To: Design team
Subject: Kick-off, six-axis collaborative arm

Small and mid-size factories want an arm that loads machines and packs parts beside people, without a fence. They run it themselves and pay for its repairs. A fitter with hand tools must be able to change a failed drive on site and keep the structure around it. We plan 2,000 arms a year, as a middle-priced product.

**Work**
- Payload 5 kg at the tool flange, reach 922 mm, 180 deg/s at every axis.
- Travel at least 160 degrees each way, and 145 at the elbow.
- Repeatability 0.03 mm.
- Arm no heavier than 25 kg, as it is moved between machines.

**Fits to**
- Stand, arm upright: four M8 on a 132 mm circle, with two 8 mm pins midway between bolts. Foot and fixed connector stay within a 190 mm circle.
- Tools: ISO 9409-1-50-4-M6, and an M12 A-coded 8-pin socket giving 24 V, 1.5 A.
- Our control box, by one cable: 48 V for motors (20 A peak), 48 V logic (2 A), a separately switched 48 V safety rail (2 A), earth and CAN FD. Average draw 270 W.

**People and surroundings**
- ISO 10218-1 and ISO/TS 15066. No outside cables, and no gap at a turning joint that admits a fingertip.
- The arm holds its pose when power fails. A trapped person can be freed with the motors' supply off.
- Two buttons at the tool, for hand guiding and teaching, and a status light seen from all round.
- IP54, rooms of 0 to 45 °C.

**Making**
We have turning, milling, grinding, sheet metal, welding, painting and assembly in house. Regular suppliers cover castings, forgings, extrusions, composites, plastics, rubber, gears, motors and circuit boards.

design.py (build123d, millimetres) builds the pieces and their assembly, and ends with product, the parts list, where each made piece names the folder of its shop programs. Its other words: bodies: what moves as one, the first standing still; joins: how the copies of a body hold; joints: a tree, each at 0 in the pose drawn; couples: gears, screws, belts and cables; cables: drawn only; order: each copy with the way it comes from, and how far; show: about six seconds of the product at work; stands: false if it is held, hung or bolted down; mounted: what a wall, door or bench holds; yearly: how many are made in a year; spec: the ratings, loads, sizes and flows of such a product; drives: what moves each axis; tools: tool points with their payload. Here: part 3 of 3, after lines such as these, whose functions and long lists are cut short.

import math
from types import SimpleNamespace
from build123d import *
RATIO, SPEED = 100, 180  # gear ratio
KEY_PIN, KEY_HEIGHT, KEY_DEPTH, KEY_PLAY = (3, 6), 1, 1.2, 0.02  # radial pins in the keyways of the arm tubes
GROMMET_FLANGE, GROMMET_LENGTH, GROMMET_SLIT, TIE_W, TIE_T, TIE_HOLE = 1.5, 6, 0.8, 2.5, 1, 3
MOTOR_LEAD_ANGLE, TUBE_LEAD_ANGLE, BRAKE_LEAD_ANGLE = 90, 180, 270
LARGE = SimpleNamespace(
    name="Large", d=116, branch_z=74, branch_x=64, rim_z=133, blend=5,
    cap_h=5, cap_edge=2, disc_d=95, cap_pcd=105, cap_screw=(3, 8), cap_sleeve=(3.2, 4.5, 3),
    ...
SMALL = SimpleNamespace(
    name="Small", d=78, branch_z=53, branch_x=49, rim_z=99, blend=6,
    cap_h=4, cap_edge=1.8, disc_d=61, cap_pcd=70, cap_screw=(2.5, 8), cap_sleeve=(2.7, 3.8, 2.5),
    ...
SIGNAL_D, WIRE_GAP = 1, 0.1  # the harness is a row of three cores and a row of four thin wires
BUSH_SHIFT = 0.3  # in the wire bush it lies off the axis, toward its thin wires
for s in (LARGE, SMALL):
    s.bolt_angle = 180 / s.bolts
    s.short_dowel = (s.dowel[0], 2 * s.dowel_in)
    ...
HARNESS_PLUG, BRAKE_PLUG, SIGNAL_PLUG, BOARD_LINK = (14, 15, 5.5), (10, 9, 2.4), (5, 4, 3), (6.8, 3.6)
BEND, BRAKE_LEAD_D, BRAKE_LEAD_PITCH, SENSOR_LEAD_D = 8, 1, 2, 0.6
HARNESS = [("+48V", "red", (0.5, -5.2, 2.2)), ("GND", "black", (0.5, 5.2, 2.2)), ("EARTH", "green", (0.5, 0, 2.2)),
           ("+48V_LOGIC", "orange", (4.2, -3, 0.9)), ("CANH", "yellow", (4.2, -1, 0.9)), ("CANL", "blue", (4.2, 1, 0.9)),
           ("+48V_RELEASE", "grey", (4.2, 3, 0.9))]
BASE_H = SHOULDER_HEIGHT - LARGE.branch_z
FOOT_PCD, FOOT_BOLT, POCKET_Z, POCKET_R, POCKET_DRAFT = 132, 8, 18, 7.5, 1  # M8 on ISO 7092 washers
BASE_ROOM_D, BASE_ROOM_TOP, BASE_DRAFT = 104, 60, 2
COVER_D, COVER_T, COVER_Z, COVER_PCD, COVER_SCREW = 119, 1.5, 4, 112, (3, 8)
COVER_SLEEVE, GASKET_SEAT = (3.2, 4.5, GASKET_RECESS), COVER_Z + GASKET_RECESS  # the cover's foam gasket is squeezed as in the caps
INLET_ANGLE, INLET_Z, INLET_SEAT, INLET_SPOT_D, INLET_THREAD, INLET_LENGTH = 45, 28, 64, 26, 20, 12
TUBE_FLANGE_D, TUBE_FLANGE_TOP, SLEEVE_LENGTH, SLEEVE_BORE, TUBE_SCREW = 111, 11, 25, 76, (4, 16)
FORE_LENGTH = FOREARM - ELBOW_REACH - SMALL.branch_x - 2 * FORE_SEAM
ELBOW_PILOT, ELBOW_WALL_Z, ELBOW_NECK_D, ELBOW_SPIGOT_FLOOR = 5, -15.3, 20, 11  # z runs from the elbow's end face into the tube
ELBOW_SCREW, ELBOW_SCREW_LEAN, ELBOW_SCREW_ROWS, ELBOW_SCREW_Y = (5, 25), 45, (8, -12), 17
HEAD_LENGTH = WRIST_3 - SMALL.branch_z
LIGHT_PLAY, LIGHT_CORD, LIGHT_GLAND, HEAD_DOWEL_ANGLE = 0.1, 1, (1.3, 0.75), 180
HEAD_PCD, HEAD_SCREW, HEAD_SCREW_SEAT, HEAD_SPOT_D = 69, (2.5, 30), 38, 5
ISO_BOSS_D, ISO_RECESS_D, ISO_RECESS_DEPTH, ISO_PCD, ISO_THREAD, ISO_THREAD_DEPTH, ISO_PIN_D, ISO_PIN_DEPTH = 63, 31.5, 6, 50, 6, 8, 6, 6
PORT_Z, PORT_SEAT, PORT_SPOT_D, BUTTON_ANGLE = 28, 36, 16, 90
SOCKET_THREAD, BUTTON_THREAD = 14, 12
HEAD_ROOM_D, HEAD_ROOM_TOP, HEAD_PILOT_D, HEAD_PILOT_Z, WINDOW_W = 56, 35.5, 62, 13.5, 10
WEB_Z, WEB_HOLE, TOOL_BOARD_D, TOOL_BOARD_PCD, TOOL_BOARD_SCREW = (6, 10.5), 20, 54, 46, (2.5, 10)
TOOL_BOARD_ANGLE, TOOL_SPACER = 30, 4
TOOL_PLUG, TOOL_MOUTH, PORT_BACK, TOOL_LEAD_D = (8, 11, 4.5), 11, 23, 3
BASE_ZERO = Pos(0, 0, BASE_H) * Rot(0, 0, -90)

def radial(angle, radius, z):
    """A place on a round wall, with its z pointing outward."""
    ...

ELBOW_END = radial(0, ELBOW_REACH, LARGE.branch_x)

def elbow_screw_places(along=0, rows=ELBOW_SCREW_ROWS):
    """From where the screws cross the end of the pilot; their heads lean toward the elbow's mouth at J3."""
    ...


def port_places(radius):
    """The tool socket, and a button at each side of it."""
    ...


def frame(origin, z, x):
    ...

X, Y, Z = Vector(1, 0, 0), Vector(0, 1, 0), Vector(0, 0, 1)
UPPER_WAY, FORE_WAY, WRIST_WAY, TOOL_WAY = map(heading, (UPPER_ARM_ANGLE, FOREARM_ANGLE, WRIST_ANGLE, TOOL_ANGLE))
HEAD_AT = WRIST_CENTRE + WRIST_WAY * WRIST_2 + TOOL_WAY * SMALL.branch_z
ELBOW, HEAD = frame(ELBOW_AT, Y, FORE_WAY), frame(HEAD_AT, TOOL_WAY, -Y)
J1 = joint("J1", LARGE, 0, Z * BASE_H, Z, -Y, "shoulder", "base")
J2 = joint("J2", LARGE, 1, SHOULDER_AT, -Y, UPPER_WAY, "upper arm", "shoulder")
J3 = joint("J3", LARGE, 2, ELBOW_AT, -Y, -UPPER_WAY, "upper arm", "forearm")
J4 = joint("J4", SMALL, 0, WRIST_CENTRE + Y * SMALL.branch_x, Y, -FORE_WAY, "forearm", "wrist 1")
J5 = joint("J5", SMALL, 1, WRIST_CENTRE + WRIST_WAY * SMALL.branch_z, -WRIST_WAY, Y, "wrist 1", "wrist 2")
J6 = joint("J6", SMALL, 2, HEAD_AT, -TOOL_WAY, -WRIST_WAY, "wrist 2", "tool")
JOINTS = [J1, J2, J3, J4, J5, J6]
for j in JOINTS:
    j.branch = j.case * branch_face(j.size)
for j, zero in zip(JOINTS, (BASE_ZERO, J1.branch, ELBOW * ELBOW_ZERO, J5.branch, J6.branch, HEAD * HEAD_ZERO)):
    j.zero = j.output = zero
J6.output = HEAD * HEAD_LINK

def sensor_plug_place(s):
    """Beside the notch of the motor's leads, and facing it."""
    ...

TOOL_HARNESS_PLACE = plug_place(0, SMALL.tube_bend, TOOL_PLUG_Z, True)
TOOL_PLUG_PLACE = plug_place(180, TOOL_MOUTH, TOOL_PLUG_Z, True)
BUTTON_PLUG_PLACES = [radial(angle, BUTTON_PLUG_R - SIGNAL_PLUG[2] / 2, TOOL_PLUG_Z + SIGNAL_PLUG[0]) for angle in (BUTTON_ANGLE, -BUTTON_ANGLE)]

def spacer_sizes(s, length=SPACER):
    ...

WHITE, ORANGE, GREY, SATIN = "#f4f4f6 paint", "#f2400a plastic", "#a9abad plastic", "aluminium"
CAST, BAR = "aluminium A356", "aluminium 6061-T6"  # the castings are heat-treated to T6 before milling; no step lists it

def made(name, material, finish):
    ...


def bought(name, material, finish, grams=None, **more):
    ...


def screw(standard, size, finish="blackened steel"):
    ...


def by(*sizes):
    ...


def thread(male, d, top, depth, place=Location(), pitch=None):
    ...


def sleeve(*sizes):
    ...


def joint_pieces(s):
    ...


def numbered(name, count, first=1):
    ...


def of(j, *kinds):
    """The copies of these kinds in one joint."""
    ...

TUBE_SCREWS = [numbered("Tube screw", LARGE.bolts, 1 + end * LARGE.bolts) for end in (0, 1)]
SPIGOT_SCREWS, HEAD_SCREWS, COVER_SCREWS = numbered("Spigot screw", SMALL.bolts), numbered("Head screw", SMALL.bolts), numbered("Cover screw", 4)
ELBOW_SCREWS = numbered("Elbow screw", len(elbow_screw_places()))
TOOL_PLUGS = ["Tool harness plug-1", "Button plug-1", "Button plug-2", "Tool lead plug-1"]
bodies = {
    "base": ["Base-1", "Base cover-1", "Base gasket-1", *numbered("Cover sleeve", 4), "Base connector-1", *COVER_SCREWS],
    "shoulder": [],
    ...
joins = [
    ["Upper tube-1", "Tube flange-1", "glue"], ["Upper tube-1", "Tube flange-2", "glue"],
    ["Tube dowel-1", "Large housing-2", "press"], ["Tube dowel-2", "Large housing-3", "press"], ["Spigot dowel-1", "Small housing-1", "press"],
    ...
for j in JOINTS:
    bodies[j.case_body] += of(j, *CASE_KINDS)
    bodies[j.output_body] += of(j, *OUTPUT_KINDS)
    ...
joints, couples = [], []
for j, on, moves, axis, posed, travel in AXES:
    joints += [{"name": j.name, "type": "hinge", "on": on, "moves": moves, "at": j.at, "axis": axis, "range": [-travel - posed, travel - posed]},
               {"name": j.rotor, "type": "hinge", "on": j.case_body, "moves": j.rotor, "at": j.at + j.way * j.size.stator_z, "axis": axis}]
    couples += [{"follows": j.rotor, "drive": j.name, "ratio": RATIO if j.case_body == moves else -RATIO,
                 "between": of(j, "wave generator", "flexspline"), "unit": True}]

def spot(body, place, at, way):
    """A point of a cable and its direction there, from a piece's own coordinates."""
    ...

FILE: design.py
def station(body, place, at, way, turn=0, across=Y):
    """A section of the harness: z runs along it, and x across it, as y does in its socket. turn: its twist so far."""
    way = Vector(way).normalized()
    return body, place * frame(at, way, across - way * across.dot(way)) * Rot(0, 0, turn)


def backward(run):
    return [(body, place * Rot(180, 0, 0)) for body, place in run[::-1]]


def down_the_tube(j):
    """From the drive board's socket to the output end of the wire tube; between tie and grommet the wires lie untwisted at the middle of the travel."""
    s, level = j.size, j.size.plug_z + HARNESS_PLUG[2] / 2
    halfway = Rot(0, 0, (j.case.inverse() * j.zero).orientation.Z / 2)
    return [station(j.case_body, j.case, (-s.tube_mouth, 0, level), X),
            station(j.case_body, j.case, (-s.tube_bend, 0, level), X),
            station(j.case_body, j.case, (BUSH_SHIFT, 0, level - s.tube_bend), -Z),
            station(j.case_body, j.case * halfway, (0, 0, level / 2), -Z),
            *(station(j.output_body, j.zero, (0, 0, s.tube_z + z), -Z) for z in (GROMMET_LENGTH, -GROMMET_FLANGE))]


def into_the_branch(j, turn=180):
    """From the drive board's socket through its notch and the housing's window, between two keys' ways, to the middle of the branch.
    The sockets at the ends of a section face each other, so it takes a half turn here to run from each pin to the same pin."""
    s, level, socket = j.size, j.size.plug_z + HARNESS_PLUG[2] / 2, Rot(0, 0, j.size.window_angle)
    drop, low = (s.window_mouth + BEND, 0, level - BEND), Vector(s.way_x, 0, s.branch_z + BEND)
    high = (socket * Pos(drop)).position
    middle = Vector((high.X + 3 * low.X) / 4, (2 * high.Y + low.Y) / 3, (high.Z + low.Z) / 2)
    return [station(j.case_body, j.case * socket, (s.window_mouth, 0, level), X), station(j.case_body, j.case * socket, drop, -Z),
            station(j.case_body, j.case, middle, low - high, turn / 2), station(j.case_body, j.case, low, -Z, turn),
            station(j.case_body, j.case, (s.way_x + BEND, 0, s.branch_z), X, turn)]


def harness():
    """The seven sections from the base connector on, each with the size of its wires."""
    inlet = [station("base", radial(INLET_ANGLE, INLET_SEAT, INLET_Z), (0, 0, -INLET_LENGTH), -Z),
             station("base", BASE_ZERO, (0, 0, BASE_ROOM_TOP - BASE_H), Z)]
    neck = [station("forearm", ELBOW * ELBOW_END, (0, 0, z), Z, across=-Y) for z in (ELBOW_WALL_Z, ELBOW_SPIGOT_FLOOR)]
    socket, level = HEAD * TOOL_HARNESS_PLACE, HARNESS_PLUG[2] / 2
    head = [station("tool", socket, (0, 0, level), X), station("tool", socket, (SMALL.tube_bend, 0, level - SMALL.tube_bend), -Z)]
    return [(LARGE, inlet + backward(down_the_tube(J1))),
            (LARGE, into_the_branch(J1) + backward(down_the_tube(J2))),
            (LARGE, into_the_branch(J2, 0) + backward(into_the_branch(J3))),
            (SMALL, down_the_tube(J3) + neck + backward(into_the_branch(J4))),
            (SMALL, down_the_tube(J4) + backward(into_the_branch(J5))),
            (SMALL, down_the_tube(J5) + backward(into_the_branch(J6))),
            (SMALL, down_the_tube(J6) + backward(head))]


def wire(s, run, net, colour, pin):
    """One wire of a section; across the bundle it keeps to the side of its pin."""
    _, y, _ = pin
    d = {"+48V": s.core_d, "GND": s.core_d, "EARTH": s.earth_d}.get(net)
    at = ((y and math.copysign(s.core_pitch, y), (s.core_d - s.bundle[1]) / 2, 0) if d else
          (y * (SIGNAL_D + WIRE_GAP) / 2, (s.bundle[1] - SIGNAL_D) / 2, 0))
    return {"d": d or SIGNAL_D, "finish": f"{colour} plastic", "through": [spot(body, place, at, Z) for body, place in run]}


def phase_lead(j, side):
    s, y, level = j.size, side * j.size.phase_pitch, j.size.plug_z + j.size.motor_plug[2] / 2
    return [spot(j.case_body, j.case * Rot(0, 0, MOTOR_LEAD_ANGLE), at, way) for at, way in (
        ((s.winding[1] / 2 - 1.2, y, s.stator_top + s.winding[2]), (0.4, 0, 1)), ((s.lead_r, y, s.brake_top - 2), (0, 0, 1)),
        ((s.lead_r, y, level - s.lead_r + s.motor_mouth), (0, 0, 1)), ((s.motor_mouth, y, level), (-1, 0, 0)))]


def brake_lead(j, side):
    s, y, level = j.size, side * BRAKE_LEAD_PITCH / 2, j.size.plug_z + BRAKE_PLUG[2] / 2
    return [spot(j.case_body, j.case * Rot(0, 0, BRAKE_LEAD_ANGLE), at, way) for at, way in (
        ((s.brake_d / 2, y, s.brake_seat), (1, 0, 0)), ((s.lead_r, y, s.brake_seat + s.lead_r - s.brake_d / 2), (0, 0, 1)),
        ((s.lead_r, y, level - s.lead_r + s.brake_mouth), (0, 0, 1)), ((s.brake_mouth, y, level), (-1, 0, 0)))]


def sensor_lead(j, side):
    """From the winding's thermistor, beside the phases, to its plug."""
    s, level = j.size, j.size.plug_z + SIGNAL_PLUG[2] / 2
    apart, y = side * (SENSOR_LEAD_D + WIRE_GAP) / 2, -s.phase_pitch - (s.phase_d + SENSOR_LEAD_D) / 2 - WIRE_GAP
    return [*(spot(j.case_body, j.case * Rot(0, 0, MOTOR_LEAD_ANGLE), at, way) for at, way in (
        ((s.winding[1] / 2 - 1 + apart, y, s.stator_top + s.winding[2]), (0.4, 0, 1)), ((s.lead_r + apart, y, s.brake_top - 2), Z),
        ((s.lead_r + apart, y, s.drive_z), Z))),
        spot(j.case_body, j.case * sensor_plug_place(s)[0], (0, -apart, level - s.plug_z), -X)]


def port_lead(port, plug, sizes, y):
    """From the back of a button or of the tool socket to its plug on the tool board."""
    return [spot("tool", HEAD * port, (0, y, 0), (0, 0, -1)), spot("tool", HEAD * plug, (0, y, sizes[2] / 2), (-1, 0, 0))]


TOOL_NETS = [net for net, *_ in HARNESS if net not in ("+48V", "+48V_RELEASE")]  # the motors' rail and the release rail end at J6
cables = [wire(s, run, *way) for s, run in harness() for way in HARNESS if way[0] in TOOL_NETS or run[-1][0] != "tool"]
cables += [{"d": j.size.phase_d, "finish": colour, "through": phase_lead(j, side)}
           for j in JOINTS for side, colour in ((1, "brown plastic"), (0, "yellow plastic"), (-1, "blue plastic"))]
cables += [{"d": BRAKE_LEAD_D, "finish": "white plastic", "through": brake_lead(j, side)} for j in JOINTS for side in (1, -1)]
cables += [{"d": SENSOR_LEAD_D, "finish": "grey plastic", "through": sensor_lead(j, side)} for j in JOINTS for side in (1, -1)]
cables += [{"d": 0.8, "finish": "white plastic", "through": port_lead(port, plug, SIGNAL_PLUG, y)}
           for port, plug in zip(port_places(PORT_BACK)[1:], BUTTON_PLUG_PLACES) for y in (0.5, -0.5)]
cables += [{"d": TOOL_LEAD_D, "finish": "black plastic", "through": port_lead(port_places(PORT_BACK)[0], TOOL_PLUG_PLACE, TOOL_PLUG, 0)}]


# ---------------------------------------------------------------- order of assembly
def put(copies, way=None, travel=0, **more):
    return {"put": copies} | ({"from": way, "travel": travel} if way else {}) | more


def joint_steps(j):
    """A joint is built and run in on the bench; it is then set on its link, and its captive output screws are driven home through the key holes."""
    up, branch, far, near = j.way, j.branch.z_axis.direction, j.size.rim_z + 10, 40

    def add_on(kinds, way=up, travel=far):
        return put(of(j, *kinds.split(", ")), way, travel)

    def unit(name, first, *steps, way=up):
        return [{"group": f"{j.name} {name}", "steps": [put(of(j, *first.split(", "))), *steps]}, put([f"@{j.name} {name}"], way, far)]

    shaft = unit("shaft", "motor shaft", add_on("front bearing inner, front bearing outer", -up), add_on("rotor"), add_on("carrier"),
                 add_on("rear bearing inner, rear bearing outer"), add_on("circlip"), add_on("brake body, brake disc"), add_on("brake screw"),
                 *unit("motor encoder", "motor hub", add_on("tube bearing inner, tube bearing outer", up, near), add_on("motor encoder ring", up, near)))
    module = unit(
        "module", "housing", add_on("spline dowel", -up), add_on("key screw", branch, near), add_on("shaft seal", -up), add_on("spline ring", -up),
        *unit("gear", "flexspline, circular spline, wave generator", add_on("output screw"), way=-up),
        add_on("spline screw"), add_on("wave washer"), add_on("stator"), add_on("stator ring"),
        *shaft, add_on("carrier screw"), add_on("wave screw", -up), add_on("seam ring", -up, near),
        *unit("output", "output flange", add_on("wire tube", -up), add_on("wire bush", up, near), add_on("flange ring"), way=-up),
        add_on("flange screw", -up, near), add_on("standoff"),
        *unit("encoder board", "encoder board", add_on("board link", up, near)),
        *unit("output encoder", "output hub", add_on("output encoder ring", -up, near)),
        add_on("hub nut"), add_on("spacer"),
        *unit("drive board", "drive board", add_on("harness plug, motor plug, brake plug, sensor plug", up, near)),
        add_on("board screw"), add_on("grommet", -up, near), put(of(j, "harness tie"), in_place="tied"))
    return [add_on("output dowel", up, near), *module, add_on("cap seal", up, near),
            *unit("cap", "cap ring", add_on("cap disc", up, near), add_on("cap sleeve", -up, near)), add_on("cap screw", up, near)]


forearm_steps = [  # the tube is bonded on its spigots in a jig, and has cured before a joint is bolted to it
    put(["Spigot dowel-1"], -FORE_WAY, 20),
    {"group": "forearm", "steps": [
        put(["Forearm tube-1"]),
        {"group": "spigot", "steps": [put(["Forearm spigot-1"]), put(["Forearm pin-1"], Y, 20)]}, put(["@spigot"], FORE_WAY, 40),
        {"group": "elbow spigot", "steps": [put(["Elbow spigot-1"]), put(["Forearm pin-2"], Y, 20)]}, put(["@elbow spigot"], -FORE_WAY, 40)]},
    put(["@forearm"], -FORE_WAY, 30), put(SPIGOT_SCREWS, -FORE_WAY, FORE_LENGTH + 20),
    {"group": "elbow", "steps": [put(["Elbow-1"]), put(["Elbow dowel-1"], FORE_WAY, 20)]}, put(["@elbow"], -FORE_WAY, 40),
    put(ELBOW_SCREWS, (ELBOW * ELBOW_END * elbow_screw_places()[0]).z_axis.direction, 140)]
flange_steps = [step for k, way in ((1, -UPPER_WAY), (2, UPPER_WAY)) for step in (
    {"group": f"flange {k}", "steps": [put([f"Tube flange-{k}"]), put([f"Tube pin-{k}"], -Y, 20)]}, put([f"@flange {k}"], way, 50))]
head_steps = [
    put(numbered("Tool board spacer", 4), TOOL_WAY, 20),
    {"group": "tool board", "steps": [put(["Tool board-1"]), put(TOOL_PLUGS, TOOL_WAY, 20)]}, put(["@tool board"], TOOL_WAY, 20),
    put(numbered("Tool board screw", 4), TOOL_WAY, 30), put(["Head dowel-1"], TOOL_WAY, 20),
    put(["Light seal-1"], TOOL_WAY, 20), put(["Light ring-1"], TOOL_WAY, 20), put(["Light seal-2"], TOOL_WAY, 20),
    {"group": "tool flange", "steps": [put(["Tool flange-1"]), put(["Tool socket-1"], -Y, 30),
                                       put(["Button-1"], WRIST_WAY, 30), put(["Button-2"], -WRIST_WAY, 30)]},
    put(["@tool flange"], TOOL_WAY, 30), put(HEAD_SCREWS, TOOL_WAY, 50)]
order = [
    put(["Base-1"]), put(["Base connector-1"], radial(INLET_ANGLE, 0, 0).z_axis.direction, 40), *joint_steps(J1), *joint_steps(J2),
    put(["Tube dowel-1"], UPPER_WAY, 30),
    {"group": "upper tube", "steps": [put(["Upper tube-1"]), put(["Collar-1"], -UPPER_WAY, 40), put(["Collar-2"], UPPER_WAY, 40), *flange_steps]},
    put(["@upper tube"], UPPER_WAY, 30), put(TUBE_SCREWS[0], UPPER_WAY, 20, aside={"Collar-1": UPPER_WAY * 150}),
    {"group": "outer arm", "steps": [put(["Head base-1"]), *joint_steps(J6), *joint_steps(J5), *joint_steps(J4), *forearm_steps, *joint_steps(J3),
                                     put(["Tube dowel-2"], -UPPER_WAY, 30), *head_steps]},
    put(["@outer arm"], UPPER_WAY, 30), put(TUBE_SCREWS[1], -UPPER_WAY, 20, aside={"Collar-2": -UPPER_WAY * 150}),
    {"group": "base cover", "steps": [put(["Base cover-1"]), put(["Base gasket-1"], Z, 20), put(numbered("Cover sleeve", 4), Z, 20)]},
    put(["@base cover"], -Z, 20), put(COVER_SCREWS, -Z, 20),
]

product = {
    "name": "Six-axis collaborative arm, 5 kg",
    "yearly": 2000,
    "pieces": {
        "Base": made("Base", CAST, WHITE),
        "Base cover": made("Base cover", "aluminium 5052-H32", SATIN),
        "Base gasket": made("Base gasket", "foam", "black rubber"),
        "Cover sleeve": sleeve(*COVER_SLEEVE),
        "Cover screw": screw("ISO7380", COVER_SCREW, "stainless steel"),
        "Base connector": bought("round panel connector M23, 8 pins, 48 V 28 A, IP67", "brass", "nickel", 60,
                                 threads=[thread(True, INLET_THREAD, 0, INLET_LENGTH)]),
        "Upper tube": made("Upper tube", BAR, WHITE),
        "Tube flange": made("Tube flange", BAR, SATIN),
        "Collar": made("Collar", "TPU", GREY),
        "Tube screw": screw("ISO4762", TUBE_SCREW),
        "Tube dowel": {"bought": f"ISO2338 {by(*LARGE.short_dowel)}"},
        "Tube pin": {"bought": f"ISO2338 {by(*KEY_PIN)}"},
        "Elbow": made("Elbow", CAST, WHITE),
        "Elbow spigot": made("Elbow spigot", BAR, SATIN),
        "Elbow dowel": {"bought": f"ISO2338 {by(*SMALL.short_dowel)}"},
        "Elbow screw": screw("ISO4762", ELBOW_SCREW),
        "Forearm tube": made("Forearm tube", BAR, WHITE),
        "Forearm spigot": made("Forearm spigot", BAR, SATIN),
        "Forearm pin": {"bought": f"ISO2338 {by(*KEY_PIN)}"},
        "Spigot screw": screw("ISO4762", SMALL.bolt),
        "Spigot dowel": {"bought": f"ISO2338 {by(*SMALL.short_dowel)}"},
        **joint_pieces(LARGE),
        **joint_pieces(SMALL),
        "Head base": made("Head base", BAR, SATIN),
        "Light ring": made("Light ring", "PC", "#e8ecf0 plastic"),
        "Light seal": {"bought": f"ORING {by(HEAD_PILOT_D, LIGHT_CORD)}"},
        "Head dowel": {"bought": f"ISO2338 {by(*SMALL.dowel)}"},
        "Tool flange": made("Tool flange", BAR, SATIN),
        "Head screw": screw("ISO4762", HEAD_SCREW, "stainless steel"),
        "Tool board spacer": sleeve(*spacer_sizes(SMALL, TOOL_SPACER)),
        "Tool board": made("Tool board", "FR4", "green"),
        "Tool board screw": screw("ISO4762", TOOL_BOARD_SCREW),
        "Tool harness plug": joint_pieces(SMALL)["Small harness plug"],
        "Button plug": joint_pieces(SMALL)["Small sensor plug"],
        "Tool lead plug": bought("Pico-Clasp 1.0 socket with its keyed plug, 8 ways, 1.5 A", "PA6", "white plastic", 0.5),
        "Button": bought("sealed push button 12 mm, 24 V 2 A, IP67", "stainless steel", "stainless steel", 7,
                         threads=[thread(True, BUTTON_THREAD, 0, PORT_SEAT - HEAD_ROOM_D / 2 - 1)]),
        "Tool socket": bought("M12 panel socket, A-coded, 8 pins, 24 V 2 A, IP67", "brass", "nickel", 9,
                              threads=[thread(True, SOCKET_THREAD, 0, PORT_SEAT - HEAD_ROOM_D / 2 - 1)]),
    },
    "bodies": bodies,
    "joins": joins,
    "joints": joints,
    "couples": couples,
    # rated is what a joint gives continuously. Large: the motor's 1.8 Nm at 70 % through the gear, which bears an average of 140 Nm (87 nominal).
    # Small: the gear's average of 14 Nm (10 nominal), of the motor's 20. peak is the controller's limit.
    # The brakes slip at 180 and 30 Nm, under the gears' repeated peaks of 204 and 36 Nm.
    "drives": [{"joint": j.name, "by": of(j, "stator", "rotor"), "rated": j.size.torque[0], "peak": j.size.torque[1], "speed": SPEED, "brake": True}
               for j in JOINTS],
    "tools": [{"on": "Tool flange-1", "at": HEAD_AT + TOOL_WAY * HEAD_LENGTH, "payload_kg": 5}],
    # Rails, each from the control box through the base connector and the harness plugs to one board after the other; mains, fuses,
    # contactors and the brake resistor are in that box:
    #   Motors' 48 V, 6 A running and 20 A peak, fused at 20 A: red core on pin 1, and black on pin 2 for the return of all rails; 2.5 mm2, from J3 on 1.5 mm2.
    #   Logic 48 V, 1.1 A, fused at 2 A: orange wire on pin 4, 0.25 mm2. It stays on in a stop, so encoders, bus and gripper work on.
    #   Release 48 V, 1.2 A to lift the brakes and 0.3 A to hold them, fused at 2 A: grey wire on pin 7, 0.25 mm2. It alone feeds the brake coils
    #     and enables the gate drivers.
    #   5 V, 1 A, from the logic rail by a step-down converter on each drive board and the tool board; from it 3.3 V, 0.3 A, by a linear regulator.
    #   24 V for the tool socket, from the logic rail by a converter and an electronic fuse of 1.5 A on the tool board.
    # Stop button, on the box: the drives ramp down, and a timed safety relay then opens the motors' rail and the release rail. No motor can feed
    #   the release rail, so the bridges go dead and the brakes close whatever the processors do. To free a person, a hold-to-run key on the box
    #   closes the release rail alone, and the joints are released one at a time. Before it lifts a brake, the drive board turns its three
    #   low-side MOSFETs on and keeps them on: the shorted phases let a loaded joint sink slowly. Its gate drivers are fed from the logic rail.
    # Overvoltage: a comparator on each drive board shuts its bridge off when the motors' rail passes 55 V.
    # Bus: CAN FD on the yellow and blue wires, pins 5 and 6, ended on the tool board; they are twisted together except in the wire tubes.
    # Earth: green core on pin 3, 1.5 mm2 and from J3 on 1 mm2, from the base connector through the earth pour of each drive board to its four posts,
    #   and to one screw of the tool board, and so to each housing.
    # Harness: seven loose wires of 0.05 mm strands in FEP, with no sheath or screen, so that they wind round each other as a joint turns.
    #   Each section is wired pin to same pin, crimped and tested, threaded without its plugs' shells, and then clicked into them; the contacts come out again.
    #   The wires are left 1 mm slack in each wire tube, of which half a turn takes 0.3, and are drawn straight
    #   The thinner section from J3 onward is built up with sleeving where tie and grommet grip it
    # Motors: three leads each (brown, yellow, blue) to the motor plug and the six MOSFETs of their drive board; 16 A peak large, 5 A small.
    #   The large bridge's ripple, 6 A rms at rated current, goes into six hybrid polymer capacitors that bear 8 A together at 20 kHz.
    # Temperatures: two grey leads from each winding's thermistor to the sensor plug, and a second thermistor at each bridge; the processor
    #   derates from 85 C on the board or 90 C in the winding, and stops the joint at 95 or 110 C. The drive board's heat runs from its earth pour
    #   down the four brass posts, which stand on plated lands with vias in both boards, into the carrier.
    # Brakes: two white leads each to the brake plug and a low-side MOSFET; 0.25 A large and 0.13 A small for 0.2 s, then chopped to half of that,
    #   3 and 1.5 W. The coil freewheels through a bypass while the pulses last, and runs down against a 24 V clamp when they or the release rail stop.
    #   On a long hold at full stretch the brake closes and the motor rests.
    # Encoders: a read head on each side of each encoder board, with 5 V and SPI through the board link.
    # Drag and teach buttons: two white leads each to an input of the tool board.
    # Tool socket: one black eight-core lead to the tool board, for 24 V, ground, two inputs, two short-proof outputs and an analogue input and output.
    #   A diode clamps the analogue input, so that it bears the 24 V.
    "cables": cables,
    "order": order,
    "show": [
        {"move": {"J1": 0, "J2": 60, "J3": -20, "J4": -10, "J5": 0, "J6": 0}, "seconds": 1},
        {"move": {"J1": -60, "J2": 85, "J3": -10, "J4": -25, "J5": 0, "J6": 90}, "seconds": 1.2},
        {"move": {"J1": 20, "J2": 45, "J3": -40, "J4": 20, "J5": 70, "J6": 0}, "seconds": 1.2},
        {"move": {"J1": 120, "J2": 85, "J3": -10, "J4": -25, "J5": 0, "J6": -100}, "seconds": 1.4},
        {"move": {"J1": 0, "J2": 0, "J3": 0, "J4": 0, "J5": 0, "J6": 0}, "seconds": 1.4},
    ],
    "stands": False,
    "mounted": ["Base-1"],
    "spec": {"grams": 22000, "volts": 48, "watts": 270, "ip": 54,
             "mates": [["Tool flange-1", f"PCD {ISO_PCD}"], ["Base-1", f"PCD {FOOT_PCD}"]]},
}
